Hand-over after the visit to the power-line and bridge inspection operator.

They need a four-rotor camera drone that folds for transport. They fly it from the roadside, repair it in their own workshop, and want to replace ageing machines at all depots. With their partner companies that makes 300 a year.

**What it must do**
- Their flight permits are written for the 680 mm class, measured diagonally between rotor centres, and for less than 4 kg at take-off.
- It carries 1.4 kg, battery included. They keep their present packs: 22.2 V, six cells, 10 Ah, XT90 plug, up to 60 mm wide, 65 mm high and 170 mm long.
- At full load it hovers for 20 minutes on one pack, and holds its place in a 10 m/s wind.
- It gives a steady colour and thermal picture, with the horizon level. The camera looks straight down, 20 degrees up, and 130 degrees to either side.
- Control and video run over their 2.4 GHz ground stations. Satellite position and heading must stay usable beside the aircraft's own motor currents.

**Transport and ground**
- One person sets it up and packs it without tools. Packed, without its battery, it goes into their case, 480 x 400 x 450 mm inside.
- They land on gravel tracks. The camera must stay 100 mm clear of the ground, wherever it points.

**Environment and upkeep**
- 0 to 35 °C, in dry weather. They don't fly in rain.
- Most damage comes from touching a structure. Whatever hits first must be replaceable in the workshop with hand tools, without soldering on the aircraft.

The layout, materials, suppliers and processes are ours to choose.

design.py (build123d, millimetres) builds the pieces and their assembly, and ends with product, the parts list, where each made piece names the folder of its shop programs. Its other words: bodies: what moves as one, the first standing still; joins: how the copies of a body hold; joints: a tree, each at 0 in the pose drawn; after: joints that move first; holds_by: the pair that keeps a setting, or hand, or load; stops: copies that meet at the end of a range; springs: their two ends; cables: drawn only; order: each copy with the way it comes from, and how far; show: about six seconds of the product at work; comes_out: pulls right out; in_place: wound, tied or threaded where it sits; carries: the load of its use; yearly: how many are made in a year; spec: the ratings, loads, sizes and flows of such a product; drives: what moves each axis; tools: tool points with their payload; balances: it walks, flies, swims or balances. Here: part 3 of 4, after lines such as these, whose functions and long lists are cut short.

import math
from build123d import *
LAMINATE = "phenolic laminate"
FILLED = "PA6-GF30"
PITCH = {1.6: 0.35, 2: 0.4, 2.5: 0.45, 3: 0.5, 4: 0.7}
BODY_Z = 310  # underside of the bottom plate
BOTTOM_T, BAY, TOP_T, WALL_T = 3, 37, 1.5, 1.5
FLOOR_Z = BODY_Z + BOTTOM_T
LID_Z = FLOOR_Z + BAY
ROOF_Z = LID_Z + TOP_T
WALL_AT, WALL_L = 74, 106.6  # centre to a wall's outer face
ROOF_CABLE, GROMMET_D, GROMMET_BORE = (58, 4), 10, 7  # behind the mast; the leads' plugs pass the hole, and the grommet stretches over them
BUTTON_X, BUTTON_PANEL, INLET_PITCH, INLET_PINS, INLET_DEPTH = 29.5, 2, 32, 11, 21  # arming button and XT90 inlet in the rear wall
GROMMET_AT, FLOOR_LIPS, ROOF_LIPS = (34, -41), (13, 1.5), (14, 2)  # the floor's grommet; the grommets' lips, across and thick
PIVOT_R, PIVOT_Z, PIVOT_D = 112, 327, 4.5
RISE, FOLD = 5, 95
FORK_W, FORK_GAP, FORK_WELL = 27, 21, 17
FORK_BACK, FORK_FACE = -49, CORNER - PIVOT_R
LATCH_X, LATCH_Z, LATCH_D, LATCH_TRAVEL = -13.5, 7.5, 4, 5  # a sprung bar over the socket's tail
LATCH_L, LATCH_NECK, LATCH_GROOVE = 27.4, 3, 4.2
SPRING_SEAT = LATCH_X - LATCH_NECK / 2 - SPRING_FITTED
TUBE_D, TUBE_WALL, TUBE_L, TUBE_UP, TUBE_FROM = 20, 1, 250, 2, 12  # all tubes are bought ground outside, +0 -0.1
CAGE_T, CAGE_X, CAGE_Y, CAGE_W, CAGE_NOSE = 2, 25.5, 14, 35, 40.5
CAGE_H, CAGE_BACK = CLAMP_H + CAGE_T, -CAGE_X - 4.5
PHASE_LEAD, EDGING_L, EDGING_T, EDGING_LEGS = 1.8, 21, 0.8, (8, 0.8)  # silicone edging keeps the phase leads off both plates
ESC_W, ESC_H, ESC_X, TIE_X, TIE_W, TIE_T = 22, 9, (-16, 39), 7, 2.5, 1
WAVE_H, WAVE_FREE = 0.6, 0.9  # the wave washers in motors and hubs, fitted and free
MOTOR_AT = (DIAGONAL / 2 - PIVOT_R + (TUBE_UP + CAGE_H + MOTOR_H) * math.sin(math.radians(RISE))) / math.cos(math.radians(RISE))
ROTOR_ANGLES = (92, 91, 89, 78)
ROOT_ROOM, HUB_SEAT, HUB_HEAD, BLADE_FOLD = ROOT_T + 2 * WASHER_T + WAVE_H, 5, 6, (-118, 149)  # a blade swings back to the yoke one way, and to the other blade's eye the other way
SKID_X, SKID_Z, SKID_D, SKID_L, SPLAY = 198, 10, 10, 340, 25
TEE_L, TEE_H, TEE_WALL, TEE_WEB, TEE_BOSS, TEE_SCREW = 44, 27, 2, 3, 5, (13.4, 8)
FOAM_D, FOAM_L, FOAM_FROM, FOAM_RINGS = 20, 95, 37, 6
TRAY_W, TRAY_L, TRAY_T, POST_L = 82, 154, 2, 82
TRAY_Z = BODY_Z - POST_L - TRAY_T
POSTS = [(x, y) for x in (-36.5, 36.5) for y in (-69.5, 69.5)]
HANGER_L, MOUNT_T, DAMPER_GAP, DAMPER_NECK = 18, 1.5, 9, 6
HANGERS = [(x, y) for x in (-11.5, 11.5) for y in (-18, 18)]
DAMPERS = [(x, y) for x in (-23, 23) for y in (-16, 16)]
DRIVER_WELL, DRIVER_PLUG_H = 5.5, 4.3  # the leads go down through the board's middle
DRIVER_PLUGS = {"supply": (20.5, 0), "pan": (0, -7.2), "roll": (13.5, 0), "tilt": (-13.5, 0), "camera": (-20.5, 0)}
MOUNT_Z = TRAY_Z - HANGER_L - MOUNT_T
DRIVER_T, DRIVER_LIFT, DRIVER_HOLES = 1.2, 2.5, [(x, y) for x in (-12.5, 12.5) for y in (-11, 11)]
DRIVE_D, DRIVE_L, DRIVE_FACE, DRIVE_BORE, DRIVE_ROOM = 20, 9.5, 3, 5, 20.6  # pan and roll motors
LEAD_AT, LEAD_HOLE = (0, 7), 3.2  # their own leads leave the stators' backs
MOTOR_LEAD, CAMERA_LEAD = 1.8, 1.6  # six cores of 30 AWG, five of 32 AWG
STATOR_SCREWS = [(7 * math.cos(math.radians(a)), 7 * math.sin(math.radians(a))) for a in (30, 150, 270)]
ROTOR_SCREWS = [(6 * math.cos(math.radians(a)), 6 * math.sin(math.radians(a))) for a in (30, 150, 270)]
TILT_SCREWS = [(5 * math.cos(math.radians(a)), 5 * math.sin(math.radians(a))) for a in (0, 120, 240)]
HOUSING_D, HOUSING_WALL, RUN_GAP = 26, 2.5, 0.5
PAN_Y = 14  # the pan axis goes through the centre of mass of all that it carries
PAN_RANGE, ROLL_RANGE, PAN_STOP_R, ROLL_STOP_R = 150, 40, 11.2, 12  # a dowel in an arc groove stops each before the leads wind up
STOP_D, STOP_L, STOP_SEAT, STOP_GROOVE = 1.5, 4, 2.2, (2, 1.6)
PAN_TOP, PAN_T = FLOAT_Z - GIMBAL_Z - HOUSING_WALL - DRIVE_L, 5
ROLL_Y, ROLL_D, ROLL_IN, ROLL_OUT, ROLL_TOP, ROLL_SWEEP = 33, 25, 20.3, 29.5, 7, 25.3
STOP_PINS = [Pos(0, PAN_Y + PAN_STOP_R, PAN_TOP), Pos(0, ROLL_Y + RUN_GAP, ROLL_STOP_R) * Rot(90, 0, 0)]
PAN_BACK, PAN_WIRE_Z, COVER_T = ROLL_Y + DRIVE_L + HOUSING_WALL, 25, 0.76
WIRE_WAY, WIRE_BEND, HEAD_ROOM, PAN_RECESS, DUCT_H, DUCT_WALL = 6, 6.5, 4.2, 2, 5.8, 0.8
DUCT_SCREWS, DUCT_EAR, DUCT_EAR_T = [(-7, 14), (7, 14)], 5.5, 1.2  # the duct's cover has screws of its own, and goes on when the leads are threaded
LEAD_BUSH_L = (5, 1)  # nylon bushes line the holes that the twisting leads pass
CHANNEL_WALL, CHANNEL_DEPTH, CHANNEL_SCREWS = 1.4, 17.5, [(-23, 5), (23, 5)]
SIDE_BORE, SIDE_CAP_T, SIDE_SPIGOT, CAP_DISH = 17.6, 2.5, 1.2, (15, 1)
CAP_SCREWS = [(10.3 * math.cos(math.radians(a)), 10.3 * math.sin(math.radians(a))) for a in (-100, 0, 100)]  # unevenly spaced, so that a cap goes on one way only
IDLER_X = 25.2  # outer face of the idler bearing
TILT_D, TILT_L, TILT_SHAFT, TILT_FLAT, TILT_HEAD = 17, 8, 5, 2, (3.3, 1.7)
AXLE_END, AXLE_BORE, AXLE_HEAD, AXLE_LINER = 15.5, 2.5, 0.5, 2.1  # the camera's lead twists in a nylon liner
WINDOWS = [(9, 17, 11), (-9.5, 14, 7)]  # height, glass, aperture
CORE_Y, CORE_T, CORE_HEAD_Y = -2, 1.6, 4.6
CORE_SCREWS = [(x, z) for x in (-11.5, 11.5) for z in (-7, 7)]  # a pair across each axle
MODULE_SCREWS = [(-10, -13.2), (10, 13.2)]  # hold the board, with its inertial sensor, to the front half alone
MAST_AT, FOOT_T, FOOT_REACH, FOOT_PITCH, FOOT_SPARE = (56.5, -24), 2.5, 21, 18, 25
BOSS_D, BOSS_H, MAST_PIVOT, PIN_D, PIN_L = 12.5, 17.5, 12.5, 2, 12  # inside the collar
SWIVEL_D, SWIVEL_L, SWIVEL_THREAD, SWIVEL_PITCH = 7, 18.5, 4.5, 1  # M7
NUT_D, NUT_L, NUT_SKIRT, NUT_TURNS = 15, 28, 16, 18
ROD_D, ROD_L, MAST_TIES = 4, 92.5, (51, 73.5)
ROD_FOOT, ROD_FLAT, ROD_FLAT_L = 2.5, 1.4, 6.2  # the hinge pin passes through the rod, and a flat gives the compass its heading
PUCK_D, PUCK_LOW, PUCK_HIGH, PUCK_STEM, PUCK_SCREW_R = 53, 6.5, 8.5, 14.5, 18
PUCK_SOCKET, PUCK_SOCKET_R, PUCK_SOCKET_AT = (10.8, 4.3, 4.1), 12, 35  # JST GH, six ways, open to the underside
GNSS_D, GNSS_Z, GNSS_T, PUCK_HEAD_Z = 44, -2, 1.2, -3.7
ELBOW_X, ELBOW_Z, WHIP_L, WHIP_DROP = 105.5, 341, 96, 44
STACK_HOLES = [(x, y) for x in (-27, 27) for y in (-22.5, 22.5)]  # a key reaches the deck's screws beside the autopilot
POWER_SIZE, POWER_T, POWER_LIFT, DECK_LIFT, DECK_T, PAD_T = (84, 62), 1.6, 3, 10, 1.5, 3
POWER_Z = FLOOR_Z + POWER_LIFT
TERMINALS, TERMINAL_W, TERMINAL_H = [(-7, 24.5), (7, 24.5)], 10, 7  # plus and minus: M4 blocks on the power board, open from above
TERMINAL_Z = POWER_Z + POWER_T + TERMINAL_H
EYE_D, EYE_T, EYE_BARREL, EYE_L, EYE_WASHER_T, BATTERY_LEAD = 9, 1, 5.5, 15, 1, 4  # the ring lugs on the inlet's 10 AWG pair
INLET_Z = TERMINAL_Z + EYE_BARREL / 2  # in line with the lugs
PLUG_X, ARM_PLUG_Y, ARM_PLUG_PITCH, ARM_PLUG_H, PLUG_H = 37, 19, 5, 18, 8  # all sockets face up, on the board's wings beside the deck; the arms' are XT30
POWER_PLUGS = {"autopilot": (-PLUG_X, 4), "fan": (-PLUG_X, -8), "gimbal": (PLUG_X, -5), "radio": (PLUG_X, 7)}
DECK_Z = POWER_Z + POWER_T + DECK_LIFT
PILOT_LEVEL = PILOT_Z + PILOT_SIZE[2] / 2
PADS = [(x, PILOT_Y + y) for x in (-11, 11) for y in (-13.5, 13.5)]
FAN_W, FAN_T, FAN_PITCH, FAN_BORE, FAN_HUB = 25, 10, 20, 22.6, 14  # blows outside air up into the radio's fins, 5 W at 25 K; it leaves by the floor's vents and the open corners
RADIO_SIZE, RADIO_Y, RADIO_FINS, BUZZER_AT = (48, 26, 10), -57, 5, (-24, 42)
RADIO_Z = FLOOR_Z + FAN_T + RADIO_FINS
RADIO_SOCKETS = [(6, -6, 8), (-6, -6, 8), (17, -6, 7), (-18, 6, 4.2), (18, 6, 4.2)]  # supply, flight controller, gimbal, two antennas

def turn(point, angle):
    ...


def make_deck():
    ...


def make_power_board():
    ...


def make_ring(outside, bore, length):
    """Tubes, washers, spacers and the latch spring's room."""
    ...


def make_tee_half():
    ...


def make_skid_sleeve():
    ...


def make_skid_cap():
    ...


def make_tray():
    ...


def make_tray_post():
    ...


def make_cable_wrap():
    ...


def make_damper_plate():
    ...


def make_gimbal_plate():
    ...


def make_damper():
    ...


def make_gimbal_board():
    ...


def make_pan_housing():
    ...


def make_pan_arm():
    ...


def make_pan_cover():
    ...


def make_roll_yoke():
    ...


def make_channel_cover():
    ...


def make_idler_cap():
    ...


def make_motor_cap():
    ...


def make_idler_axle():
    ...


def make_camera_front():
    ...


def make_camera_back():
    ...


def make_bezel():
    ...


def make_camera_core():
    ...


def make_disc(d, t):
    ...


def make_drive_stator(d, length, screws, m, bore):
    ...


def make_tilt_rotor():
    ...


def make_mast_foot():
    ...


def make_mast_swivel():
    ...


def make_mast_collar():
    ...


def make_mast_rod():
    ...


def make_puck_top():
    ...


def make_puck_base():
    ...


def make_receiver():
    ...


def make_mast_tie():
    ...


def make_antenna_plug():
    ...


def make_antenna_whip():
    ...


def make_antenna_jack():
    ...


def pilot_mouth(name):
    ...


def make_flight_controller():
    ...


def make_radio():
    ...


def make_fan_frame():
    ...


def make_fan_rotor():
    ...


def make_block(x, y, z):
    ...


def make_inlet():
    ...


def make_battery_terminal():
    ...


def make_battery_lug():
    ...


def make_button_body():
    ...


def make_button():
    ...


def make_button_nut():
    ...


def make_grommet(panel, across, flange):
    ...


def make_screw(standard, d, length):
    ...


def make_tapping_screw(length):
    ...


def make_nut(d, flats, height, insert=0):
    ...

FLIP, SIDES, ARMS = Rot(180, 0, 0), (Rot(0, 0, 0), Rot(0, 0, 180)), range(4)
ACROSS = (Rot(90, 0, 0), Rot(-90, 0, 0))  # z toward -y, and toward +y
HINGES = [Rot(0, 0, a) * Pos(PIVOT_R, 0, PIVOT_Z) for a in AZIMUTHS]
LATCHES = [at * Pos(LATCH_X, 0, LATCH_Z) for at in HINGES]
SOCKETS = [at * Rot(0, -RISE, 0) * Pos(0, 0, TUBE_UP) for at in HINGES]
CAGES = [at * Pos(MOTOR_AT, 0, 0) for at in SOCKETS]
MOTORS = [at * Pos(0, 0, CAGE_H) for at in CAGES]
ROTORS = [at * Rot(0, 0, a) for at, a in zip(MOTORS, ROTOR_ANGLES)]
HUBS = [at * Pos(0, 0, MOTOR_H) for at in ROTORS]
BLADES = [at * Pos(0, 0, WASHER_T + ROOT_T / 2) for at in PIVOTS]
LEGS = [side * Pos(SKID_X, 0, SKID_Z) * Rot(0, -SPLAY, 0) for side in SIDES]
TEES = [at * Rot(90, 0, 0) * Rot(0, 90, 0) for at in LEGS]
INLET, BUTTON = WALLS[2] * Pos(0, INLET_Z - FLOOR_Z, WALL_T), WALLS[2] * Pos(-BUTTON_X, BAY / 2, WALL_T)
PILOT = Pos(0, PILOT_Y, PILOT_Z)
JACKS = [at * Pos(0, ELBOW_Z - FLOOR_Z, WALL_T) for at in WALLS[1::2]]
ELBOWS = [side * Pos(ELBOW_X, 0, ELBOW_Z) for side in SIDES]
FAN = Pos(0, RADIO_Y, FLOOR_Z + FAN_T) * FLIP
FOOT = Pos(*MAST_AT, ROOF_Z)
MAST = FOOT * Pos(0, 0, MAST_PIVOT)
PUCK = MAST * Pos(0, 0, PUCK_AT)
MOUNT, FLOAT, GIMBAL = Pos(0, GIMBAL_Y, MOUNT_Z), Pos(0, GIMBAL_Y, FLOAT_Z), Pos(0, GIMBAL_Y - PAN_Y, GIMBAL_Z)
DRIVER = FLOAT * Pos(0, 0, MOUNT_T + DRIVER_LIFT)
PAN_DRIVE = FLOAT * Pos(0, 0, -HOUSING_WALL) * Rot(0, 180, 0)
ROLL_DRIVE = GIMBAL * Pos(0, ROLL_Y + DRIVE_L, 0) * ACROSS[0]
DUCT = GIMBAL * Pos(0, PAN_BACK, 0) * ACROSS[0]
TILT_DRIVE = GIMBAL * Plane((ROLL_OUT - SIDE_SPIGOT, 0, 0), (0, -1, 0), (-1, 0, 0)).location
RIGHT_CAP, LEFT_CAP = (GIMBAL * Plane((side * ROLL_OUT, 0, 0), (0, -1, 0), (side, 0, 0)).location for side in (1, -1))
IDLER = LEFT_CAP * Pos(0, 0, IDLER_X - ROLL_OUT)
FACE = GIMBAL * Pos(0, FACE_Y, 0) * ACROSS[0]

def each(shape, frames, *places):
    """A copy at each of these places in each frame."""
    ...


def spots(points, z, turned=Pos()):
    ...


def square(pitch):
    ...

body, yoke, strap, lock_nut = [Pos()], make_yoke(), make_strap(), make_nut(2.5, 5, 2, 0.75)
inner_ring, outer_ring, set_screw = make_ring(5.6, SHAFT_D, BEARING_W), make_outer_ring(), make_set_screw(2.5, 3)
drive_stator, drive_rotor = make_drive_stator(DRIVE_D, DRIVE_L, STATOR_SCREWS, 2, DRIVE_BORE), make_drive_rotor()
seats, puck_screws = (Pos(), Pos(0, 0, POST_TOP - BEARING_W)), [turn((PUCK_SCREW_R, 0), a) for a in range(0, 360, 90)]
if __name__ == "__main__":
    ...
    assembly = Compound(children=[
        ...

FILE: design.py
        *each(make_tee_half(), TEES, Pos(), Rot(0, 180, 0)),  # Tee half
        *each(make_screw("ISO4762", 2.5, 14), TEES, *[Pos(side * TEE_SCREW[0], TEE_SCREW[1], -TEE_BOSS) * FLIP for side in (-1, 1)]),  # Tee screw
        *each(lock_nut, TEES, *[Pos(side * TEE_SCREW[0], TEE_SCREW[1], TEE_BOSS) for side in (-1, 1)]),  # Tee nut
        *each(make_skid_sleeve(), LEGS, *[way * Pos(0, 0, FOAM_FROM) for way in ACROSS]),  # Skid sleeve
        *each(make_skid_cap(), LEGS, *[way * Pos(0, 0, SKID_L / 2) for way in ACROSS]),  # Skid cap
        *each(make_tray_post(), body, *spots(POSTS, BODY_Z - POST_L)),  # Tray post
        *each(make_screw("ISO7380", 3, 8), body, *spots(POSTS, FLOOR_Z), *spots(POSTS, TRAY_Z, FLIP)),  # Post screw
        Pos(*POSTS[2], BODY_Z - POST_L + 1) * make_cable_wrap(),  # Cable wrap-1
        Pos(0, 0, TRAY_Z) * make_tray(),  # Tray-1
        *each(make_nut(2, 4, HANGER_L), [MOUNT], *spots(HANGERS, MOUNT_T)),  # Gimbal standoff
        *each(make_screw("ISO4762", 2, 6), [MOUNT], *spots(HANGERS, 0, FLIP), *spots(HANGERS, MOUNT_T + HANGER_L + TRAY_T)),  # Standoff screw
        MOUNT * make_damper_plate(),  # Damper plate-1
        *each(make_damper(), [MOUNT], *spots(DAMPERS, -DAMPER_GAP / 2)),  # Damper
        FLOAT * make_gimbal_plate(),  # Gimbal plate-1
        DRIVER * make_gimbal_board(),  # Gimbal board-1
        *each(make_nut(2, 3.5, DRIVER_LIFT), [FLOAT], *spots(DRIVER_HOLES, MOUNT_T)),  # Board nut
        *each(make_screw("ISO4762", 2, 8), [FLOAT], *spots(DRIVER_HOLES, 0, FLIP)),  # Board screw
        *each(make_nut(2, 4, 1.6), [DRIVER], *spots(DRIVER_HOLES, DRIVER_T)),  # Board top nut
        FLOAT * make_pan_housing(),  # Pan housing-1
        *each(drive_stator, [PAN_DRIVE, ROLL_DRIVE]),  # Gimbal stator
        *each(drive_rotor, [PAN_DRIVE, ROLL_DRIVE]),  # Gimbal rotor
        *each(make_screw("ISO4762", 2, 6), [PAN_DRIVE], *spots(STATOR_SCREWS, -HOUSING_WALL - MOUNT_T, FLIP)),  # Stator screw
        *each(make_screw("ISO4762", 2, 5), [ROLL_DRIVE], *spots(STATOR_SCREWS, -HOUSING_WALL, FLIP)),  # Roll stator screw
        GIMBAL * make_pan_arm(),  # Pan arm-1
        *each(make_disc(STOP_D, STOP_L), [GIMBAL], *[at * Pos(0, 0, -STOP_SEAT) for at in STOP_PINS]),  # Stop pin

        *each(make_screw("ISO4762", 2, 5), [PAN_DRIVE], *spots(ROTOR_SCREWS, DRIVE_L + PAN_T - PAN_RECESS)),  # Pan screw
        DUCT * make_pan_cover(),  # Pan cover-1
        *each(make_screw("ISO4762", 2, 5), [DUCT], *spots(DUCT_SCREWS, -DUCT_EAR_T, FLIP)),  # Duct screw
        GIMBAL * make_roll_yoke(),  # Roll yoke-1
        *each(make_screw("ISO4762", 2, 4), [ROLL_DRIVE], *spots(ROTOR_SCREWS, DRIVE_L + CHANNEL_WALL)),  # Roll screw
        GIMBAL * Pos(0, 0, -ROLL_D / 2 - COVER_T) * make_channel_cover(),  # Channel cover-1
        *each(make_screw("ISO4762", 1.6, 3), [GIMBAL], *spots(CHANNEL_SCREWS, -ROLL_D / 2 - COVER_T, FLIP)),  # Cover screw
        FLOAT * Pos(0, 0, -HOUSING_WALL) * make_ring(WIRE_WAY - 0.04, DRIVE_BORE, HOUSING_WALL + MOUNT_T),  # Housing bush-1
        *each(make_ring(WIRE_WAY - 0.04, DRIVE_BORE, LEAD_BUSH_L[0]), [GIMBAL], Pos(0, PAN_Y, PAN_TOP - PAN_T), Pos(0, PAN_BACK, PAN_WIRE_Z) * ACROSS[0]),  # Long bush
        DUCT * make_ring(WIRE_WAY - 0.04, DRIVE_BORE, HOUSING_WALL),  # Arm bush-1
        GIMBAL * Pos(0, ROLL_Y - 0.3, 0) * ACROSS[0] * make_ring(WIRE_WAY - 0.04, DRIVE_BORE, LEAD_BUSH_L[1]),  # Short bush-1
        RIGHT_CAP * make_motor_cap(),  # Motor cap-1
        LEFT_CAP * make_idler_cap(),  # Idler cap-1
        *each(make_screw("ISO4762", 1.6, 4), [RIGHT_CAP, LEFT_CAP], *spots(CAP_SCREWS, SIDE_CAP_T - TILT_HEAD[1])),  # Cap screw
        TILT_DRIVE * make_drive_stator(TILT_D, TILT_L, TILT_SCREWS, 1.6, 1),  # Tilt stator-1
        TILT_DRIVE * make_tilt_rotor(),  # Tilt rotor-1
        *each(make_screw("ISO4762", 1.6, 4), [RIGHT_CAP], *spots(TILT_SCREWS, SIDE_CAP_T - TILT_HEAD[1])),  # Tilt screw
        IDLER * FLIP * outer_ring,  # Bearing outer ring-9
        IDLER * FLIP * inner_ring,  # Bearing inner ring-9
        IDLER * make_idler_axle(),  # Idler axle-1
        IDLER * Pos(0, 0, AXLE_HEAD) * FLIP * make_ring(AXLE_BORE - 0.04, AXLE_LINER, IDLER_X - AXLE_END + AXLE_HEAD),  # Axle bush-1
        GIMBAL * make_camera_front(),  # Camera front-1
        GIMBAL * make_camera_back(),  # Camera back-1
        GIMBAL * make_camera_core(),  # Camera core-1
        *each(make_tapping_screw(6.5), [GIMBAL], *[Pos(x, CORE_Y + CORE_T, z) * ACROSS[1] for x, z in MODULE_SCREWS]),  # Module screw
        *each(make_tapping_screw(13), [GIMBAL], *[Pos(x, CORE_HEAD_Y, z) * ACROSS[1] for x, z in CORE_SCREWS]),  # Camera screw
        FACE * make_bezel(),  # Bezel-1
        FACE * Pos(0, WINDOWS[0][0]) * make_disc(WINDOWS[0][1], 1),  # Colour window-1
        FACE * Pos(0, WINDOWS[1][0]) * make_disc(WINDOWS[1][1], 1),  # Thermal window-1
        FOOT * make_mast_foot(),  # Mast foot-1
        *each(make_screw("ISO4762", 2.5, 8), [FOOT], *spots(square(FOOT_PITCH), FOOT_T)),  # Foot screw
        *each(lock_nut, [FOOT], *spots(square(FOOT_PITCH), -TOP_T, FLIP)),  # Foot nut
        MAST * Rot(0, 90, 0) * Pos(0, 0, -PIN_L / 2) * make_disc(PIN_D, PIN_L),  # Mast pin-1
        MAST * make_mast_swivel(),  # Mast swivel-1
        FOOT * Pos(0, 0, FOOT_T) * make_mast_collar(),  # Mast collar-1
        MAST * Pos(0, 0, -ROD_FOOT) * make_mast_rod(),  # Mast rod-1
        *each(make_mast_tie(), [MAST], *[Pos(0, 0, z) for z in MAST_TIES]),  # Mast tie
        PUCK * make_puck_base(),  # Puck base-1
        PUCK * make_puck_top(),  # Puck top-1
        PUCK * Pos(0, 0, GNSS_Z) * make_receiver(),  # Satellite receiver-1
        *each(make_tapping_screw(9.5), [PUCK], *spots(puck_screws, PUCK_HEAD_Z, FLIP)),  # Puck screw
        *each(make_antenna_jack(), JACKS),  # Antenna jack
        *each(make_nut(6.35, 8, 2), JACKS),  # Jack nut
        *each(make_antenna_plug(), ELBOWS),  # Antenna plug
        *each(make_antenna_whip(), ELBOWS, Rot(0, WHIP_DROP, 0)),  # Antenna whip
        *each(make_ring(6, 3.2, POWER_LIFT), body, *spots(STACK_HOLES, FLOOR_Z)),  # Board spacer
        Pos(0, 0, POWER_Z) * make_power_board(),  # Power board-1
        *each(make_battery_terminal(), body, *spots(TERMINALS, POWER_Z + POWER_T)),  # Battery terminal
        *each(make_battery_lug(), body, *spots(TERMINALS, TERMINAL_Z)),  # Battery lug
        *each(make_ring(EYE_D, 4.3, EYE_WASHER_T), body, *spots(TERMINALS, TERMINAL_Z + EYE_T)),  # Terminal washer
        *each(make_screw("ISO7380", 4, 8), body, *spots(TERMINALS, TERMINAL_Z + EYE_T + EYE_WASHER_T)),  # Terminal screw
        *each(make_nut(3, 5.5, DECK_LIFT), body, *spots(STACK_HOLES, POWER_Z + POWER_T)),  # Deck standoff
        *each(make_screw("ISO7380", 3, 12), body, *spots(STACK_HOLES, BODY_Z, FLIP)),  # Stack screw
        Pos(0, 0, DECK_Z) * make_deck(),  # Deck-1
        *each(make_screw("ISO7380", 3, 6), body, *spots(STACK_HOLES, DECK_Z + DECK_T)),  # Deck screw
        *each(make_block(14, 14, PAD_T), body, *spots(PADS, DECK_Z + DECK_T)),  # Damping pad
        PILOT * make_flight_controller(),  # Flight controller-1
        FAN * make_fan_frame(),  # Fan frame-1
        FAN * make_fan_rotor(),  # Fan rotor-1
        *each(make_screw("ISO4762", 2.5, 16), [FAN], *spots(square(FAN_PITCH), FAN_T + BOTTOM_T)),  # Radio screw
        Pos(0, RADIO_Y, RADIO_Z) * make_radio(),  # Radio-1
        Pos(*BUZZER_AT, FLOOR_Z) * make_disc(14, 7),  # Buzzer-1
        INLET * make_inlet(),  # Battery inlet-1
        *each(make_screw("ISO7380", 3, 6), [INLET], *spots([(-INLET_PITCH / 2, 0), (INLET_PITCH / 2, 0)], 0)),  # Inlet screw
        BUTTON * make_button_body(),  # Arming switch-1
        BUTTON * make_button(),  # Arming button-1
        BUTTON * Pos(0, 0, BUTTON_PANEL - WALL_T) * make_button_nut(),  # Switch nut-1
        Pos(*GROMMET_AT, FLOOR_Z) * make_grommet(BOTTOM_T, *FLOOR_LIPS),  # Grommet-1
        Pos(*ROOF_CABLE, ROOF_Z) * make_grommet(TOP_T, *ROOF_LIPS),  # Roof grommet-1
    ])


# ---------------------------------------------------------------- product
NAMES, HAND = ("front right", "rear right", "rear left", "front left"), (-1, 1, -1, 1)  # 1: anticlockwise from above
X, Y, Z = (1, 0, 0), (0, 1, 0), (0, 0, 1)
CARBON, BLACK, RED, NYLON = "#34363b plastic", "black anodised", "#c8231f anodised", "#1c1d20 plastic"


def point(frame, x=0, y=0, z=0):
    return [round(v, 3) for v in (frame * Pos(x, y, z)).position]


def heading(frame, way, sign=1):
    return [round(sign * (b - a), 6) for a, b in zip(frame.position, (frame * Pos(*way)).position)]


def copies(name, count, group=0):
    """The names of one group of a piece's copies, such as one arm's four bolts."""
    return [f"{name}-{group * count + k + 1}" for k in range(count)]


def kit(group, **counts):
    return [copy for name, count in counts.items() for copy in copies(name.replace("_", " "), count, group)]


def made(folder, material, finish, *threads):
    return {"folder": folder, "material": material, "finish": finish, **({"threads": list(threads)} if threads else {})}


def bought(name, material, finish, grams, *threads, **more):
    return {"bought": name, "material": material, "finish": finish, "grams": grams, **({"threads": list(threads)} if threads else {}), **more}


def thread(d, start, end, male=False, pitch=None):
    return {"male": male, "d": d, "pitch": pitch or PITCH[d], "from": list(start), "to": list(end)}


def tapped_faces(d, places, start, end):
    return [thread(d, (x, y, start), (x, y, end)) for x, y in places]


def put(names, frame, way, travel, sign=1):
    return {"put": [names] if isinstance(names, str) else names, "from": heading(frame, way, sign), "travel": travel}


def cable(d, finish, *stations):
    """A lead through (body, frame, x, y, z) stations; a sixth entry is its heading there."""
    at = [Vector(point(*station[1:5])) for station in stations]
    ways = [((at[min(k + 1, len(at) - 1)] - p).normalized() if k < len(at) - 1 else Vector()) + ((p - at[k - 1]).normalized() if k else Vector()) for k, p in enumerate(at)]
    ways = [Vector(heading(station[1], station[5])) if station[5:] else way for station, way in zip(stations, ways)]
    return {"d": d, "finish": finish, "through": [[station[0], list(p), [round(v, 3) for v in way.normalized()]] for station, p, way in zip(stations, at, ways)]}


def bent(radius, *corners):
    """Points, with their headings, on straight runs that are joined by arcs of one radius."""
    at = [Vector(corner) for corner in corners]
    ways = [(b - a).normalized() for a, b in zip(at, at[1:])]
    points = [(*at[0], ways[0])]
    for p, before, after in zip(at[1:], ways, ways[1:]):
        half = math.radians(before.get_angle(after)) / 2
        reach, cut = radius * math.tan(half), radius / math.cos(half) - radius
        points += [(*(p - before * reach), before), (*(p + (after - before).normalized() * cut), (before + after).normalized()), (*(p + after * reach), after)]
    return [*points, (*at[-1], ways[-1])]


def on(body, frame, *points):
    return [(body, frame, *p) for p in points]


def hub_copies(i, piece):
    return f"{('Red', 'Black')[i % 2]} {piece}-{i // 2 + 1}"


def blade_copy(i, k):
    return f"{('Right', 'Left')[i % 2]} blade-{i // 2 * 2 + k + 1}"


def hinge_steps(i):
    at, sides = HINGES[i], ((0, -1), (1, 1))
    socket = [{"put": copies("Socket", 1, i)}, *[put(copies("Pivot washer", 2, i)[k], at, Y, 5, sign) for k, sign in sides]]
    pins = [{"put": [copies("Pivot pin", 2, i)[k]], "path": [heading(at, Y, -sign * FORK_GAP / 2), heading(at, (-4, 0, -30))]} for k, sign in sides]
    return [{"put": copies("Fork", 1, i)}, put(copies("Fold bumper", 1, i), at, X, 25), put(copies("Latch spring", 1, i), at, X, 45), put(copies("Latch bar", 1, i), at, Y, 30),
            *[put(copies(name, 2, i)[k], at, Y, 12, sign) for name in ("Latch knob", "Knob screw") for k, sign in sides],
            {"group": f"socket {i + 1}", "steps": socket}, put(f"@socket {i + 1}", at, X, 30), *pins,
            *[put(copies("Pivot screw", 2, i)[k], at, Y, 10, sign) for k, sign in sides], put(copies("Socket bush", 1, i), SOCKETS[i], X, 40)]


def arm_steps(i):
    at, rings = MOTORS[i], [kit(2 * i + k, Bearing_outer_ring=1, Bearing_inner_ring=1) for k in (0, 1)]
    shims, halves = copies("Shaft shim", 2, i), copies("Clamp half", 4, i)
    bell = [{"put": copies("Motor bell", 1, i)}, put(copies("Motor shaft", 1, i), at, Z, 35), put(copies("Flux ring", 1, i), at, Z, 30, -1), put(copies("Rotor magnets", 1, i), at, Z, 30, -1)]
    return [{"put": copies("Motor base", 1, i)}, put(rings[0], at, Z, 8, -1), put(rings[1], at, Z, 8), put(kit(i, Stator_stack=1, Stator_windings=1), at, Z, 20), put(shims[1], at, Z, 5),
            put(copies("Motor wave washer", 1, i), at, Z, 5), {"group": f"bell {i + 1}", "steps": bell}, put(f"@bell {i + 1}", at, Z, 30), put(shims[0], at, Z, 5, -1), put(copies("Shaft clip", 1, i), ROTORS[i], X, 10, -1),
            put(copies("Motor plate", 1, i), at, Z, 8, -1), put(copies("Motor screw", 4, i), at, Z, 10, -1), put(copies("Cage bolt", 4, i), at, Z, 45),
            put(halves[:2], at, Z, 42, -1), put(copies("Arm tube", 1, i), at, Z, 40, -1), put(halves[2:], at, Z, 26, -1), put(copies("Controller plate", 1, i), at, Z, 12, -1),
            put(copies("Cage nut", 4, i), at, Z, 12, -1), put(copies("Plate edging", 2, i), at, X, 12, -1),
            put(copies("Speed controller", 1, i), at, Z, 10, -1), {"put": copies("Controller tie", 2, i), "in_place": "tied"}]


def propeller_steps(i):
    at, washers = HUBS[i], copies("Blade washer", 4, i)
    return [put(names, at, Z, 20) for names in (hub_copies(i, "yoke"), copies("Hub screw", 2, i), copies("Blade bush", 2, i), washers[0::2], [blade_copy(i, k) for k in (0, 1)], washers[1::2],
                                                copies("Blade wave washer", 2, i), hub_copies(i, "strap"), copies("Blade screw", 2, i))]


def leg_steps(i):
    at, halves = TEES[i], copies("Tee half", 2, i)
    return [{"put": halves[1:]}, put(copies("Skid tube", 1, i), at, Z, 15), put(copies("Leg tube", 1, i), at, Z, 15), put(halves[0], at, Z, 15), put(copies("Tee screw", 2, i), at, Z, 15, -1),
            put(copies("Tee nut", 2, i), at, Z, 8), *[put(copies(name, 2, i)[k], LEGS[i], Y, travel, sign) for name, travel in (("Skid sleeve", 130), ("Skid cap", 20)) for k, sign in ((0, -1), (1, 1))],
            put(copies("Leg bracket", 1, i), LEGS[i], Z, 30), put(kit(i, Leg_locating_screw=1, Leg_screw=2), LEGS[i], Y, 12, -1)]


def down(names, travel):
    return put(names, WORLD, Z, travel)


def up(names, travel):
    return put(names, WORLD, Z, travel, -1)


def stowed(share):
    """Latches drawn back, and the blades laid along their arms."""
    blades = {f"blade {name} {k + 1}": share * HAND[i] * (180 * (1 - k) - ROTOR_ANGLES[i]) for i, name in enumerate(NAMES) for k in (0, 1)}
    return {**blades, **{f"latch {name}": share * LATCH_TRAVEL for name in NAMES}}


def from_driver(plug, x, y):
    """A lead's arch from its socket on the gimbal board, and down through the board at x, y."""
    (u, v), top = DRIVER_PLUGS[plug], DRIVER_T + DRIVER_PLUG_H + 1
    arch = [(x + (u - x) * (1 + math.cos(a)) / 2, y + (v - y) * (1 + math.cos(a)) / 2, top + math.hypot(u - x, v - y) / 2 * math.sin(a)) for a in map(math.radians, range(0, 181, 45))]
    return on("frame", DRIVER, (u, v, top - 1), *arch, (x, y, 0))


def bend(x, y, z, radius, first, last):
    """Points on an arc about (y, z), between two angles from +y."""
    return [(x, y + radius * math.cos(a), z + radius * math.sin(a)) for a in map(math.radians, (first, (first + last) / 2, last))]


def down_pan_arm(plug, x, w, z):
    """Through the pan motor and the arm's spine, and down the duct to the roll motor's back at height z; x and w: its place in the bundle."""
    back, outer = ROLL_Y + DRIVE_L, WIRE_BEND - w
    return [*from_driver(plug, x, -w), *on("frame", FLOAT, (x, -w, -HOUSING_WALL)),
            *on("pan", GIMBAL, (x, PAN_Y - w, PAN_TOP), *bend(x, PAN_Y + WIRE_BEND, PAN_WIRE_Z + WIRE_BEND, WIRE_BEND + w, 180, 270), (x, back - 6, PAN_WIRE_Z - w),
                *bend(x, back, PAN_WIRE_Z - WIRE_BEND, outer, 90, 0), *bend(x, back, z + outer, outer, 0, -90))]


def round_yoke(plug, side):
    """On through the roll motor, and along the yoke's channel to one side."""
    return [*down_pan_arm(plug, side * 0.9, -0.5, 0), *on("roll", GIMBAL, *[(side * x, y, 0) for x, y in ((0.9, ROLL_Y + 1), (2.5, 30.2), (7, 28.2), (14, 26.5), (22, 20), (26, 13))])]


def gimbal_lead(k, finish, *start):
    """Four cores from a start in the body, k aside of their fellows: through the grommet, down the front right post and to the gimbal board."""
    (x, y), post, inner, (u, v) = GROMMET_AT, POSTS[2][1], 42.3 - abs(k), DRIVER_PLUGS["supply"]
    return cable(1.7, finish, *on("frame", WORLD, *start, (x + k, y, FLOOR_Z + 2), (x + k, y, BODY_Z - 2), (36 + k, -49, BODY_Z - 9), (40 + k, -59, BODY_Z - 4), (inner, post + 0.9 * k, BODY_Z - 8),
                                  *[(inner, post + 0.9 * k, z) for z in (BODY_Z - 16, TRAY_Z + 14, TRAY_Z + 6)], (inner + 2.5, -72 + k, TRAY_Z), (37, -71 + k, TRAY_Z - 7 + k), (26, -58 + k, MOUNT_Z + 8 + k)),
                 *on("frame", DRIVER, (u, v - 2 * k, DRIVER_T + DRIVER_PLUG_H + 2), (u, v - 2 * k, DRIVER_T + DRIVER_PLUG_H)))


def from_plug(name):
    """Straight up out of a small socket on the power board."""
    return [(*POWER_PLUGS[name], POWER_Z + POWER_T + PLUG_H + rise) for rise in (0, 2)]


def from_pilot(name, out, aside=0):
    """Straight out of one of the autopilot's sockets, to a corner so far from the case."""
    return [point(PILOT * pilot_mouth(name), aside, 0, z) for z in (-2, out)]


def to_radio(k):
    """From under the lid, straight down into one of the radio's sockets."""
    x, y, _ = RADIO_SOCKETS[k]
    return [(x, RADIO_Y + y, z) for z in (OVER_RADIO, IN_RADIO)]


def phase_lead(arm, cage, k):
    """From the windings over the motor plate's edging, in a free bow round the tube, and over the lower edging to the speed controller; k aside of its fellows."""
    level, inner, bow = CAGE_H + EDGING_T + PHASE_LEAD / 2 + 0.1, CAGE_BACK + EDGING_LEGS[0], CAGE_BACK - 7.5 + k
    return cable(PHASE_LEAD, "black rubber", *on(arm, cage, *bent(6, (-17, k, CAGE_H + 6), (inner, k, level), (bow, 3.5 + k, level), (bow, 15, 0), (bow, 3.5 + k, -level), (inner, k, -level), (ESC_X[0], k, -level - 1))))


def arm_cables(i):
    """One arm's supply pair and signal lead, which cross the pivot's middle in a braided sleeve, and its motor's three phase leads."""
    arm, hinge, tube, cage, top = f"arm {NAMES[i]}", HINGES[i], SOCKETS[i], CAGES[i], POWER_Z + POWER_T + ARM_PLUG_H
    sx, sy = (math.copysign(1, v) for v in point(hinge)[:2])

    def through_fold(v, w):
        return [*on("frame", hinge, (FORK_BACK + 6, v, w - 1), (-30, v, w), (-14, v, 2.2 + w)), *on(arm, tube, (8, v, w), (TUBE_FROM + 20, v, w))]

    starts = [[(sx * PLUG_X, sy * y, top), (sx * PLUG_X, sy * y, top + 2), (sx * (PLUG_X + out), sy * (y + 8), top + 10), (sx * (PLUG_X + 2 * out), sy * (y + 16), top + 2), (sx * (41 + 2 * out), sy * (y + 22), top - 7)]
              for y, out in ((ARM_PLUG_Y - ARM_PLUG_PITCH / 2, 1.5), (ARM_PLUG_Y + ARM_PLUG_PITCH / 2, -0.5))]
    beside = [(sx * 27, 27, PILOT_LEVEL)] if sy > 0 else []
    starts.append(bent(4.5, *from_pilot(NAMES[i], 8), *beside, (sx * 38, sy * 38, PIVOT_Z + 1), (sx * 42, sy * 42, PIVOT_Z + 0.5)))
    leads = [cable(d, finish, *on("frame", WORLD, *start), *through_fold(v, w), *on(arm, tube, (MOTOR_AT, v, w)), *on(arm, cage, (CAGE_X + 2, v, w), (34, v, -8), (34, v, -CAGE_H - 1)))
             for d, finish, start, v, w in zip((2.4, 2.4, 1.3), ("red rubber", "black rubber", "white rubber"), starts, (-1.2 * sx * sy, 1.2 * sx * sy, 0), (-0.3, -0.3, 1.2))]
    return [*leads, cable(5.6, "black plastic", *through_fold(0, 0)), *[phase_lead(arm, cage, k) for k in (-2, 0, 2)]]


WORLD, ALUMINIUM = Pos(), "aluminium 6061-T6"
MOTOR_KIT, GIMBAL_MOTOR, TILT_MOTOR = "outrunner stator and magnet set 4310, 400 KV, 25.2 V 22 A", "hollow-shaft gimbal motor 1604, bore 5, with angle sensor, 9 V 0.8 A", "gimbal motor 1304 with angle sensor, 9 V 0.6 A"
FAN_UNIT = "axial fan with brushless motor, 25 x 25 x 10, 24 V 0.8 W (14 to 27 V), 4 m3/h"
ANTENNA, SWITCH, JACK = "elbow antenna 2.4 GHz, SMA", "panel push button 12 mm, momentary, flush, 2 A", "SMA bulkhead jack with pigtail"
STANDARD = {
    "ISO4762 M1.6x3": ["Cover screw"], "ISO4762 M1.6x4": ["Tilt screw", "Cap screw"],
    "ISO4762 M2x4": ["Roll screw"], "ISO4762 M2x5": ["Pan screw", "Roll stator screw", "Duct screw"], "ISO4762 M2x6": ["Standoff screw", "Stator screw"], "ISO4762 M2x8": ["Board screw"],
    "ISO4762 M2.5x6": ["Top screw"], "ISO4762 M2.5x8": ["Bottom screw", "Knob screw", "Socket screw", "Leg screw", "Foot screw"], "ISO4762 M2.5x14": ["Tee screw"],
    "ISO4762 M2.5x16": ["Radio screw"], "ISO4762 M2.5x40": ["Cage bolt"],
    "ISO7380 M3x6": ["Pivot screw", "Motor screw", "Deck screw", "Inlet screw"], "ISO7380 M3x8": ["Bracket screw", "Post screw"], "ISO7380 M3x10": ["Hub screw"], "ISO7380 M3x12": ["Stack screw"],
    "ISO7380 M3x20": ["Blade screw"], "ISO7380 M4x8": ["Terminal screw"], "ISO4026 M2.5x3": ["Arm locating screw", "Leg locating screw"],
    "ISO10511 M2.5": ["Cage nut", "Tee nut", "Foot nut"], "ISO4032 M2": ["Board top nut"], "TAPPING 2.2x6.5": ["Module screw"], "TAPPING 2.2x9.5": ["Puck screw"], "TAPPING 2.2x13": ["Camera screw"],
    "BEARING 684": ["Bearing inner ring", "Bearing outer ring"], "DIN6799 3.2": ["Shaft clip"], "ISO2338 2x12": ["Mast pin"], "ISO2338 1.5x4": ["Stop pin"]}
IN_RADIO, OVER_RADIO = RADIO_Z + RADIO_SIZE[2] - 3, RADIO_Z + RADIO_SIZE[2] + 8.5
PUCK_PLUG = turn((PUCK_SOCKET_R, 0), PUCK_SOCKET_AT)

product = {
    "name": "ZD680 folding inspection quadcopter",
    "yearly": 300,
    "pieces": {
        **{name: made(name.lower().replace(" ", "_"), LAMINATE, CARBON) for name in (
            "Bottom plate", "Top plate", "Front wall", "Rear wall", "Side wall", "Deck", "Tray", "Motor plate", "Controller plate", "Damper plate", "Gimbal plate", "Arm tube", "Leg tube", "Skid tube", "Mast rod")},
        **{name: made(name.lower().replace(" ", "_"), ALUMINIUM, BLACK) for name in (
            "Fork", "Socket", "Leg bracket", "Pan housing", "Pan arm", "Pan cover", "Roll yoke", "Channel cover", "Motor cap", "Idler cap", "Mast foot")},
        **{name: made(name.lower().replace(" ", "_"), ALUMINIUM, RED) for name in ("Latch knob", "Motor base", "Motor bell", "Tray post")},
        **{name: made(name.lower().replace(" ", "_"), "stainless steel 303", "stainless steel") for name in ("Pivot pin", "Idler axle", "Blade bush")},
        **{name: made(name.lower().replace(" ", "_"), "PC-ABS", NYLON) for name in ("Camera front", "Camera back")},
        **{f"{colour} {piece}": made(piece, ALUMINIUM, finish) for colour, finish in (("Red", RED), ("Black", BLACK)) for piece in ("yoke", "strap")},
        "Mast swivel": made("mast_swivel", ALUMINIUM, BLACK, thread(SWIVEL_D, (0, 0, SWIVEL_THREAD), (0, 0, SWIVEL_L), True, SWIVEL_PITCH)),
        "Mast collar": made("mast_collar", ALUMINIUM, BLACK, thread(SWIVEL_D, (0, 0, NUT_SKIRT), (0, 0, NUT_L), False, SWIVEL_PITCH)),
        "Bezel": made("bezel", ALUMINIUM, "#d9622b anodised"),
        "Puck base": made("puck_base", "resin", NYLON),
        "Puck top": made("puck_top", "resin", "#44474f plastic"),
        "Latch spring": made("latch_spring", "stainless steel 304", "stainless steel"),
        "Latch bar": made("latch_bar", "free-cutting steel 11SMnPb30", "blackened steel"),
        "Flux ring": made("flux_ring", "mild steel S235", "blackened steel"),
        "Motor shaft": made("motor_shaft", "stainless steel 420", "stainless steel"),
        "Clamp half": made("clamp_half", FILLED, NYLON),
        "Tee half": made("tee_half", FILLED, NYLON),
        "Left blade": made("left_blade", FILLED, "#7f8a9c plastic"),
        "Right blade": made("right_blade", FILLED, "#7f8a9c plastic"),
        "Skid sleeve": {**made("skid_sleeve", "foam", "black rubber"), "inside": "red rubber"},
        "Skid cap": made("skid_cap", "rubber EPDM", "black rubber"),
        "Power board": made("power_board", "FR4", "black"),
        "Gimbal board": made("gimbal_board", "FR4", "black"),
        # Every screw that goes into metal without a locknut or a contact washer is set in medium threadlocker.
        **{name: {"bought": standard, "finish": "blackened steel" if name in ("Socket screw", "Knob screw", "Leg screw", "Arm locating screw", "Leg locating screw") else "stainless steel"} for standard, names in STANDARD.items() for name in names},
        "Stator stack": bought(MOTOR_KIT, "laminated silicon steel", "steel", 50),
        "Stator windings": bought(MOTOR_KIT, "copper", "copper", 27),
        "Rotor magnets": bought("bonded ring of 24 neodymium arc magnets N42SH for a 4310 stator", "neodymium", "nickel", 13),
        "Shaft shim": bought("shim washer 4.1 x 5.8 x 0.5", "brass", "brass", 0.06),
        "Motor wave washer": bought(f"wave washer 4.2 x 7.5 x 0.08, three waves, {WAVE_FREE} high when free, 8 N at {WAVE_H}", "stainless spring steel 301", "stainless steel", 0.02, flexible=True),
        "Blade wave washer": bought(f"wave washer 8.2 x 13 x 0.2, three waves, {WAVE_FREE} high when free, 27 N at {WAVE_H}", "stainless spring steel 301", "stainless steel", 0.13, flexible=True),
        "Pivot washer": bought("self-adhesive nylon thrust washer 6.2 x 10 x 0.5", "nylon", "black plastic", 0.03),
        "Fold bumper": bought("self-adhesive polyurethane bumper pad 10 x 9 x 2, 90 Shore A", "rubber", "black rubber", 0.2),
        "Socket bush": bought("flanged cable bush for a 14 mm hole, bore 12, nylon", "nylon", "black plastic", 0.5),
        "Blade washer": bought("ptfe washer 8.1 x 13 x 0.5", "ptfe", "black plastic", 0.09),
        "Speed controller": bought("brushless speed controller 40 A, 3 to 6 cells, 25.2 V, sleeved", "board in shrink sleeve", NYLON, 35),
        "Plate edging": bought("self-adhesive silicone J edging for a 2 mm panel, 0.8 thick, cut to 21", "silicone", "black rubber", 0.25),
        "Controller tie": bought("cable tie 2.5 x 100, nylon, 80 N", "pa66", NYLON, 0.3, flexible=True),
        "Mast tie": bought("cable tie 2.5 x 100, nylon, 80 N", "pa66", NYLON, 0.2, flexible=True),
        "Cable wrap": bought("self-adhesive harness tape 19 x 0.4, wound with half lap", "PVC", "#c8322b plastic", 1.5, flexible=True),
        "Gimbal standoff": bought("hexagon standoff M2 x 18, female-female, 4 across flats, brass", "brass", "brass", 1.6, thread(2, (0, 0, 0), (0, 0, 9)), thread(2, (0, 0, 18), (0, 0, 9))),
        "Board nut": bought("threaded spacer M2 x 2.5, 3.5 across flats", "brass", "brass", 0.15, thread(2, (0, 0, 0), (0, 0, DRIVER_LIFT))),
        "Damper": bought("gimbal damper ball 10 x 9 for 6 mm holes, 100 g", "silicone", "black rubber", 0.5),
        "Gimbal stator": bought(GIMBAL_MOTOR, "aluminium, steel and copper", BLACK, 7, *tapped_faces(2, STATOR_SCREWS, 0, DRIVE_FACE + 0.5)),
        "Gimbal rotor": bought(GIMBAL_MOTOR, "aluminium, steel and magnets", BLACK, 5, *tapped_faces(2, ROTOR_SCREWS, DRIVE_L, DRIVE_L - DRIVE_FACE)),
        "Tilt stator": bought(TILT_MOTOR, "aluminium, steel and copper", BLACK, 5, *tapped_faces(1.6, TILT_SCREWS, 0, DRIVE_FACE + 0.5)),
        "Tilt rotor": bought(TILT_MOTOR, "aluminium, steel and magnets", BLACK, 4),
        "Camera core": bought("colour and thermal camera module with inertial sensor, heat sink and 15 mm fan, 9 V 2 W", "board, glass and aluminium", "black plastic", 20),
        "Colour window": bought("coated glass window 17 x 1", "glass", "clear", 0.6),
        "Thermal window": bought("germanium window 14 x 1", "germanium", "#30343c plastic", 0.8),
        "Satellite receiver": bought("satellite receiver and compass module with patch antenna, 5 V 0.3 W", "board and ceramic", "green", 16),
        "Antenna jack": bought(JACK, "brass", "brass", 4, thread(6.35, (0, 0, -WALL_T), (0, 0, 8), True, 0.706)),
        "Jack nut": bought("SMA panel nut 1/4-36", "brass", "black plastic", 0.4, thread(6.35, (0, 0, 0), (0, 0, 2), False, 0.706)),
        "Antenna plug": bought(ANTENNA, "brass in plastic", NYLON, 5, thread(6.35, (WALL_AT + 2.5 - ELBOW_X, 0, 0), (WALL_AT + 8.5 - ELBOW_X, 0, 0), False, 0.706)),
        "Antenna whip": bought(ANTENNA, "wire in plastic", NYLON, 6),
        "Board spacer": bought("round spacer M3 x 3, bore 3.2, outside 6, nylon", "nylon", "white plastic", 0.07),
        "Deck standoff": bought("hexagon standoff M3 x 10, female-female, 5.5 across flats, aluminium", "aluminium", RED, 0.5, thread(3, (0, 0, 0), (0, 0, 5)), thread(3, (0, 0, 10), (0, 0, 5))),
        "Damping pad": bought("self-adhesive damping foam pad 14 x 14 x 3", "foam", "grey rubber", 0.1),
        "Fan frame": bought(FAN_UNIT, "pbt, glass-filled", "black plastic", 4.6),
        "Fan rotor": bought(FAN_UNIT, "pbt, glass-filled, on a steel ring magnet", "dark grey plastic", 3.2),
        "Flight controller": bought("compact cased autopilot with side-entry sockets, gyroscopes, accelerometers and barometer, 5 V 2.5 W", "board in plastic case", "dark grey plastic", 35),
        "Radio": bought("cased radio and video air unit 2.4 GHz with finned heat sink, for 3 to 12 cells, 22.2 V 5 W", "board in aluminium case", BLACK, 36,
                        *tapped_faces(2.5, square(FAN_PITCH), -RADIO_FINS, 0)),
        "Buzzer": bought("piezo buzzer 14 x 7 with leads, 5 V", "plastic", "black plastic", 1.5),
        "Battery inlet": bought("XT90 panel plug, 90 A, for a 22.2 V six-cell pack", "brass in nylon", "yellow plastic", 12, *tapped_faces(3, [(-INLET_PITCH / 2, 0), (INLET_PITCH / 2, 0)], -WALL_T, -WALL_T - 4)),
        "Battery terminal": bought("solder-in power terminal M4, 10 x 10, nine pins, tinned brass, 85 A continuous", "brass", "nickel", 5.4, thread(4, (0, 0, TERMINAL_H), (0, 0, 0.5))),
        "Battery lug": bought("crimp ring lug M4 for 10 AWG, tinned copper", "copper", "nickel", 1.3),
        "Terminal washer": bought("conical contact washer M4, 4.3 x 9 x 1, drawn flat", "stainless spring steel 301", "stainless steel", 0.4),
        "Arming switch": bought(SWITCH, "stainless steel 304", "stainless steel", 5, thread(12, (0, 0, 0), (0, 0, -12), True, 0.75)),
        "Arming button": bought(SWITCH, "stainless steel 304", "stainless steel", 0.8),
        "Switch nut": bought(SWITCH, "nickel brass", "nickel", 1.1, thread(12, (0, 0, -BUTTON_PANEL), (0, 0, -BUTTON_PANEL - 3), False, 0.75)),
        "Grommet": bought("rubber grommet for a 10 mm hole, 10 x 7, 3 mm panel", "rubber", "black rubber", 0.7),
        "Roof grommet": bought("rubber grommet for a 10 mm hole, 10 x 7, 1.5 mm panel", "rubber", "black rubber", 0.6),
        "Housing bush": bought("cable bush 6 x 5 x 4, nylon", "nylon", "black plastic", 0.04),
        "Long bush": bought("cable bush 6 x 5 x 5, nylon", "nylon", "black plastic", 0.05),
        "Arm bush": bought("cable bush 6 x 5 x 2.5, nylon", "nylon", "black plastic", 0.025),
        "Axle bush": bought("nylon sleeving 2.5 x 2.1, cut to length", "nylon", "black plastic", 0.02),
        "Short bush": bought("cable bush 6 x 5 x 1, nylon", "nylon", "black plastic", 0.01),
    },

    "bodies": {
        "frame": ["Bottom plate-1"],
        **{f"latch {name}": kit(i, Latch_bar=1, Latch_knob=2, Knob_screw=2) for i, name in enumerate(NAMES)},
        **{f"arm {name}": kit(i, Socket=1, Socket_bush=1, Socket_screw=2, Pivot_washer=2, Arm_locating_screw=2, Arm_tube=1, Clamp_half=4, Motor_plate=1, Controller_plate=1, Cage_bolt=4, Cage_nut=4,
                              Plate_edging=2, Speed_controller=1, Controller_tie=2, Motor_base=1, Motor_screw=4, Bearing_outer_ring=2, Stator_stack=1, Stator_windings=1) for i, name in enumerate(NAMES)},
        **{f"rotor {name}": [hub_copies(i, "yoke"), hub_copies(i, "strap"), *kit(i, Motor_bell=1, Flux_ring=1, Rotor_magnets=1, Motor_shaft=1, Bearing_inner_ring=2, Shaft_shim=2, Shaft_clip=1, Hub_screw=2,
                                                                                 Motor_wave_washer=1, Blade_bush=2, Blade_washer=4, Blade_wave_washer=2, Blade_screw=2)] for i, name in enumerate(NAMES)},
        **{f"blade {name} {k + 1}": [blade_copy(i, k)] for i, name in enumerate(NAMES) for k in (0, 1)},
        "pan": ["Pan arm-1", "Pan cover-1", "Gimbal rotor-1", "Gimbal stator-2", "Arm bush-1", *copies("Long bush", 2), *copies("Stop pin", 2), *kit(0, Pan_screw=3, Roll_stator_screw=3, Duct_screw=2)],
        "roll": ["Gimbal rotor-2", "Bearing outer ring-9", "Short bush-1", *kit(0, Roll_yoke=1, Roll_screw=3, Channel_cover=1, Cover_screw=2, Motor_cap=1, Idler_cap=1, Cap_screw=6, Tilt_stator=1, Tilt_screw=3)],
        "camera": ["Bearing inner ring-9", *kit(0, Camera_front=1, Camera_back=1, Camera_core=1, Module_screw=2, Camera_screw=4, Bezel=1, Colour_window=1, Thermal_window=1, Tilt_rotor=1, Idler_axle=1, Axle_bush=1)],
        "mast": kit(0, Mast_swivel=1, Mast_rod=1, Mast_tie=2, Puck_base=1, Puck_top=1, Satellite_receiver=1, Puck_screw=4),
        "collar": ["Mast collar-1"],
        "right whip": ["Antenna whip-1"],
        "left whip": ["Antenna whip-2"],
        "button": ["Arming button-1"],
        "fan": ["Fan rotor-1"],
    },
    "joins": [
        *[[f"{a}-{i + 1}", f"{b}-{i + 1}", how] for i in ARMS for a, b, how in (
            ("Socket", "Arm tube", "clamp"), ("Fold bumper", "Fork", "glue"), ("Stator stack", "Motor base", "glue"), ("Motor shaft", "Motor bell", "press"), ("Flux ring", "Motor bell", "glue"),
            ("Rotor magnets", "Flux ring", "glue"), ("Shaft clip", "Motor shaft", "snap"))],
        *[[pin, f"Fork-{i + 1}", "press"] for i in ARMS for pin in copies("Pivot pin", 2, i)],
        *[[washer, f"Socket-{i + 1}", "glue"] for i in ARMS for washer in copies("Pivot washer", 2, i)],
        *[[half, f"Arm tube-{i + 1}", "clamp"] for i in ARMS for half in copies("Clamp half", 4, i)],
        *[[ring, f"Motor base-{i + 1}", "press"] for i in ARMS for ring in copies("Bearing outer ring", 2, i)],
        *[[tie, f"{held}-{i + 1}", "tie"] for i in ARMS for tie in copies("Controller tie", 2, i) for held in ("Speed controller", "Controller plate")],
        *[[edging, f"{plate}-{i + 1}", "glue"] for i in ARMS for edging, plate in zip(copies("Plate edging", 2, i), ("Motor plate", "Controller plate"))],
        *[[f"Leg bracket-{i + 1}", f"Leg tube-{i + 1}", "clamp"] for i in (0, 1)],
        *[[half, f"{tube}-{i + 1}", "clamp"] for i in (0, 1) for half in copies("Tee half", 2, i) for tube in ("Leg tube", "Skid tube")],
        *[[soft, f"Skid tube-{i + 1}", "press"] for i in (0, 1) for soft in kit(i, Skid_sleeve=2, Skid_cap=2)],  # stretched on by hand, 3% under size
        *[[damper, plate, "snap"] for damper in copies("Damper", 4) for plate in ("Damper plate-1", "Gimbal plate-1")],  # their rubber lips are pulled through
        *[[pad, face, "glue"] for pad in copies("Damping pad", 4) for face in ("Deck-1", "Flight controller-1")],
        *[[tie, "Mast rod-1", "tie"] for tie in copies("Mast tie", 2)],
        *[[copy, "Camera front-1", "glue"] for copy in ("Bezel-1", "Colour window-1", "Thermal window-1")],
        *[[half, axle, "clamp"] for half in ("Camera front-1", "Camera back-1") for axle in ("Idler axle-1", "Tilt rotor-1")],
        ["Bearing outer ring-9", "Roll yoke-1", "press"], ["Axle bush-1", "Idler axle-1", "glue"], ["Cable wrap-1", "Tray post-3", "glue"],
        ["Mast pin-1", "Mast foot-1", "press"], ["Mast rod-1", "Mast swivel-1", "glue"], ["Mast rod-1", "Puck base-1", "glue"],
        *[[terminal, "Power board-1", "solder"] for terminal in copies("Battery terminal", 2)],
        ["Buzzer-1", "Bottom plate-1", "glue"], ["Grommet-1", "Bottom plate-1", "snap"],
        ["Roof grommet-1", "Top plate-1", "snap"], ["Housing bush-1", "Pan housing-1", "glue"], ["Short bush-1", "Roll yoke-1", "glue"],
        *[[copy, "Pan arm-1", "glue"] for copy in ("Arm bush-1", *copies("Long bush", 2), *copies("Stop pin", 2))],
    ],
    "joints": [
        *[joint for i, name in enumerate(NAMES) for joint in (
            {"name": f"latch {name}", "type": "slide", "on": "frame", "moves": f"latch {name}", "at": point(LATCHES[i]), "axis": heading(HINGES[i], X, -1), "range": [0, LATCH_TRAVEL]},
            {"name": f"fold {name}", "type": "hinge", "on": "frame", "moves": f"arm {name}", "at": point(HINGES[i]), "axis": heading(HINGES[i], Y), "range": [0, FOLD],
             "after": {f"latch {name}": LATCH_TRAVEL}, "holds_by": kit(i, Latch_bar=1, Socket=1)},
            {"name": f"rotor {name}", "type": "hinge", "on": f"arm {name}", "moves": f"rotor {name}", "at": point(MOTORS[i]), "axis": heading(MOTORS[i], Z)},
            *[{"name": f"blade {name} {k + 1}", "type": "hinge", "on": f"rotor {name}", "moves": f"blade {name} {k + 1}", "at": point(BLADES[2 * i + k]), "axis": heading(MOTORS[i], Z, HAND[i]),
               "range": list(BLADE_FOLD), "holds_by": [copies("Blade washer", 2, 2 * i + k)[1], blade_copy(i, k)]} for k in (0, 1)])],
        {"name": "pan", "type": "hinge", "on": "frame", "moves": "pan", "at": point(PAN_DRIVE), "axis": Z, "range": [-PAN_RANGE, PAN_RANGE]},
        {"name": "camera roll", "type": "hinge", "on": "pan", "moves": "roll", "at": point(ROLL_DRIVE), "axis": Y, "range": [-ROLL_RANGE, ROLL_RANGE]},
        {"name": "tilt", "type": "hinge", "on": "roll", "moves": "camera", "at": point(GIMBAL), "axis": [-1, 0, 0], "range": [-90, 25]},
        {"name": "mast", "type": "hinge", "on": "frame", "moves": "mast", "at": point(MAST), "axis": X, "range": [0, 90], "after": {"collar": NUT_TURNS * 360}, "holds_by": ["Mast collar-1", "Mast foot-1"]},
        {"name": "collar", "type": "screw", "on": "mast", "moves": "collar", "at": point(MAST), "axis": Z, "pitch": SWIVEL_PITCH, "range": [0, NUT_TURNS * 360], "comes_out": True},  # it leaves its thread after 13 turns and slides the rest of the way, captive on the rod
        *[{"name": f"{side} antenna", "type": "hinge", "on": "frame", "moves": f"{side} whip", "at": point(ELBOWS[k]), "axis": heading(ELBOWS[k], Y), "range": [-WHIP_DROP, 90 - WHIP_DROP],
           "holds_by": kit(k, Antenna_plug=1, Antenna_whip=1)} for k, side in enumerate(("right", "left"))],
        {"name": "arming", "type": "slide", "on": "frame", "moves": "button", "at": point(BUTTON), "axis": heading(BUTTON, Z, -1), "range": [0, 1.5]},
        {"name": "fan", "type": "hinge", "on": "frame", "moves": "fan", "at": point(FAN), "axis": Z},
    ],
    "stops": [*[{"joint": f"{joint} {name}", "at": at, "between": [f"{piece}-{i + 1}", f"{stop}-{i + 1}"]} for i, name in enumerate(NAMES)
                for joint, at, piece, stop in (("fold", 0, "Socket", "Fork"), ("fold", FOLD, "Socket", "Fold bumper"), ("latch", 0, "Latch bar", "Fork"), ("latch", LATCH_TRAVEL, "Latch bar", "Fork"))],
              *[{"joint": joint, "at": side * end, "between": pair}
                for joint, end, pair in (("pan", PAN_RANGE, ["Stop pin-1", "Pan housing-1"]), ("camera roll", ROLL_RANGE, ["Roll yoke-1", "Stop pin-2"])) for side in (-1, 1)]],
    "springs": [{"copy": f"Latch spring-{i + 1}", "from": ["frame", point(HINGES[i], SPRING_SEAT, 0, LATCH_Z)], "to": [f"latch {name}", point(LATCHES[i], -LATCH_NECK / 2)]} for i, name in enumerate(NAMES)],
    # Rotors, direct drive: 0.024 N m/A gives 0.33 N m at 14 A and 0.52 at 22 A; 8,880 rpm unloaded at 22.2 V.
    # With the 15.3 x 5.2 inch propeller, 3.84 kg hovers at 5,000 rpm and 6.9 A a motor; full throttle gives 24 N a rotor at 8,000 rpm and 17 A.
    "drives": [
        *[{"joint": f"rotor {name}", "by": kit(i, Stator_stack=1, Rotor_magnets=1), "rated": 0.33, "peak": 0.52, "speed": 8880 * 6} for i, name in enumerate(NAMES)],
        {"joint": "pan", "by": ["Gimbal stator-1", "Gimbal rotor-1"], "rated": 0.02, "peak": 0.035, "speed": 90},
        {"joint": "camera roll", "by": ["Gimbal stator-2", "Gimbal rotor-2"], "rated": 0.02, "peak": 0.035, "speed": 90},
        {"joint": "tilt", "by": ["Tilt stator-1", "Tilt rotor-1"], "rated": 0.01, "peak": 0.02, "speed": 90},
        {"joint": "fan", "by": ["Fan frame-1", "Fan rotor-1"], "rated": 0.0002, "peak": 0.0004, "speed": 10000 * 6},
    ],
    "tools": [{"on": "Tray-1", "at": [0, 0, TRAY_Z + TRAY_T], "payload_kg": 1.4}],  # battery and payload together, for a take-off mass of 3.84 kg
    "balances": True,  # it flies
    "carries": [{"on": ["Tray-1"], "newtons": 14}],  # the flight battery is not fitted: it comes with a 3 mm non-slip pad, which bridges the screw heads, and two straps that go round the tray
    # Supply rails
    #   22.2 V, 88 A peak: six-cell pack on the XT90 inlet, 10 AWG pair with ring lugs to the power board's M4 terminals; pulling the pack's plug is the hard stop.
    #     Four 16 AWG pairs on XT30 plugs, 22 A each at the peak, feed the 40 A speed controllers; each drives its motor through three phase leads and senses its back-EMF.
    #     As on any multirotor the motor lines have no fuse: the controllers limit their current, and the flight controller watches the pack's volts and amps and lands it.
    #     A suppressor clamps the rail's surges. The radio has a 1 A fuse of its own on this rail, so that no fault of the gimbal takes the control link.
    #     The radio's fan runs on this rail too, behind a 0.5 A fuse of its own: a shorted fan or lead blows that alone.
    #   5 V, 3 A: fused step-down on the power board, for the flight controller only, which gets the voltage and current signals by the same lead and feeds the satellite receiver and the buzzer.
    #   9 V, 3 A: fused step-down on the power board to the gimbal board, 2.4 A at most, over four 1 A contacts and 28 AWG cores each way.
    #     The gimbal board feeds the camera, drives the pan, roll and tilt motors and reads their angle sensors.
    #   Signals: the flight controller sends pulses to each speed controller and reads the arming switch, which inhibits all four.
    #     The camera's video and the gimbal's serial line go from the gimbal board to the radio, which carries control and video to both antennas.
    #   A bundle of cores that runs together is drawn as one lead, and plugs, shrink sleeves and bullet connectors are left undrawn
    "cables": [
        *[lead for i in ARMS for lead in arm_cables(i)],
        *[cable(BATTERY_LEAD, finish, *on("frame", WORLD, *[(u, v, INLET_Z, (0, -1, 0)) for u, v in ((math.copysign(INLET_PINS / 2, x), WALL_AT - INLET_DEPTH), (x, y + EYE_L), (x, y + EYE_L / 2))]))
          for (x, y), finish in zip(TERMINALS, ("red rubber", "black rubber"))],
        cable(2.4, "black rubber", *on("frame", WORLD, *bent(8.5, *from_pilot("supply", 9), (*POWER_PLUGS["autopilot"], PILOT_LEVEL + 3), from_plug("autopilot")[0]))),
        cable(2, "red rubber", *on("frame", WORLD, *bent(6.8, from_plug("radio")[0], (*POWER_PLUGS["radio"], OVER_RADIO), (25, -8, OVER_RADIO), (25, -38, OVER_RADIO), (6, -46, OVER_RADIO), *to_radio(0)))),
        cable(1.4, "red rubber", *on("frame", WORLD, *from_plug("fan"), (-42, -12, 332), (-44, -24, 326), (-33, -33, 321), (-8, -35, 321), (0, -41, 322)), *on("frame", FAN, (0, -FAN_W / 2, 0.7))),
        cable(2, "grey rubber", *on("frame", WORLD, *bent(6.8, *from_pilot("radio", 6), (RADIO_SOCKETS[1][0], -52, OVER_RADIO), *to_radio(1)))),
        *[cable(1.2, "black rubber", *on("frame", WORLD, *bent(4.2, (side * (WALL_AT - 8), 0, ELBOW_Z), (side * 61, 0, ELBOW_Z), (side * 52, -26, ELBOW_Z), (side * 30, -48, OVER_RADIO - 1.5), *to_radio(k))))
          for side, k in ((1, 4), (-1, 3))],
        *[cable(1.2, finish, *on("frame", WORLD, *bent(4.2, *from_pilot("arming", 11, x / 4), point(BUTTON, x, 0, -31), point(BUTTON, x, 0, -23)))) for x, finish in ((2.5, "red rubber"), (-2.5, "black rubber"))],
        cable(1.6, "black rubber", *on("frame", WORLD, *bent(5.5, *from_pilot("buzzer", 11), (*BUZZER_AT, PILOT_LEVEL), (*BUZZER_AT, FLOOR_Z + 7)))),
        # The receiver's lead slides in its grommet; the loop in the body gives what the folding mast draws out.
        cable(3.5, "black rubber", *on("mast", PUCK, (*PUCK_PLUG, -PUCK_LOW), (*PUCK_PLUG, -PUCK_LOW - 2)), *on("mast", MAST, (0, 3.75, MAST_TIES[1]), (0, 3.75, MAST_TIES[0])),
              *on("frame", FOOT, (-10, 7, 50), (-21, 11, 34), (-17, 18, 17), (-6, 25, 9)),
              *on("frame", WORLD, (*ROOF_CABLE, ROOF_Z + 2), *bent(11.5, (*ROOF_CABLE, LID_Z - 2), (*ROOF_CABLE, 325), (41.5, 1, 325), *from_pilot("receiver", 9)[::-1]))),
        *[gimbal_lead(k, finish, *[(x, y + k, z) for x, y, z in from_plug("gimbal")], (43 + k, -8, 333), (47 + k, -20, 329), (41 + k, -36, 323)) for k, finish in ((-1.7, "white rubber"), (0, "#b9a089 rubber"))],
        gimbal_lead(1.7, "grey rubber", *bent(5.8, *to_radio(2)[::-1], (30, -55, OVER_RADIO), (32, -46, 330), (35, -42, 321))),
        # The gimbal's leads are threaded with their contacts crimped on, which are then pushed into the plugs' housings.
        cable(MOTOR_LEAD, "black rubber", *from_driver("pan", *LEAD_AT), *on("frame", FLOAT, (*LEAD_AT, -HOUSING_WALL))),
        cable(MOTOR_LEAD, "black rubber", *down_pan_arm("roll", 0, 1, LEAD_AT[1])),
        cable(MOTOR_LEAD, "black rubber", *round_yoke("tilt", 1), *on("roll", GIMBAL, (26.8, TILT_D / 2, 0))),
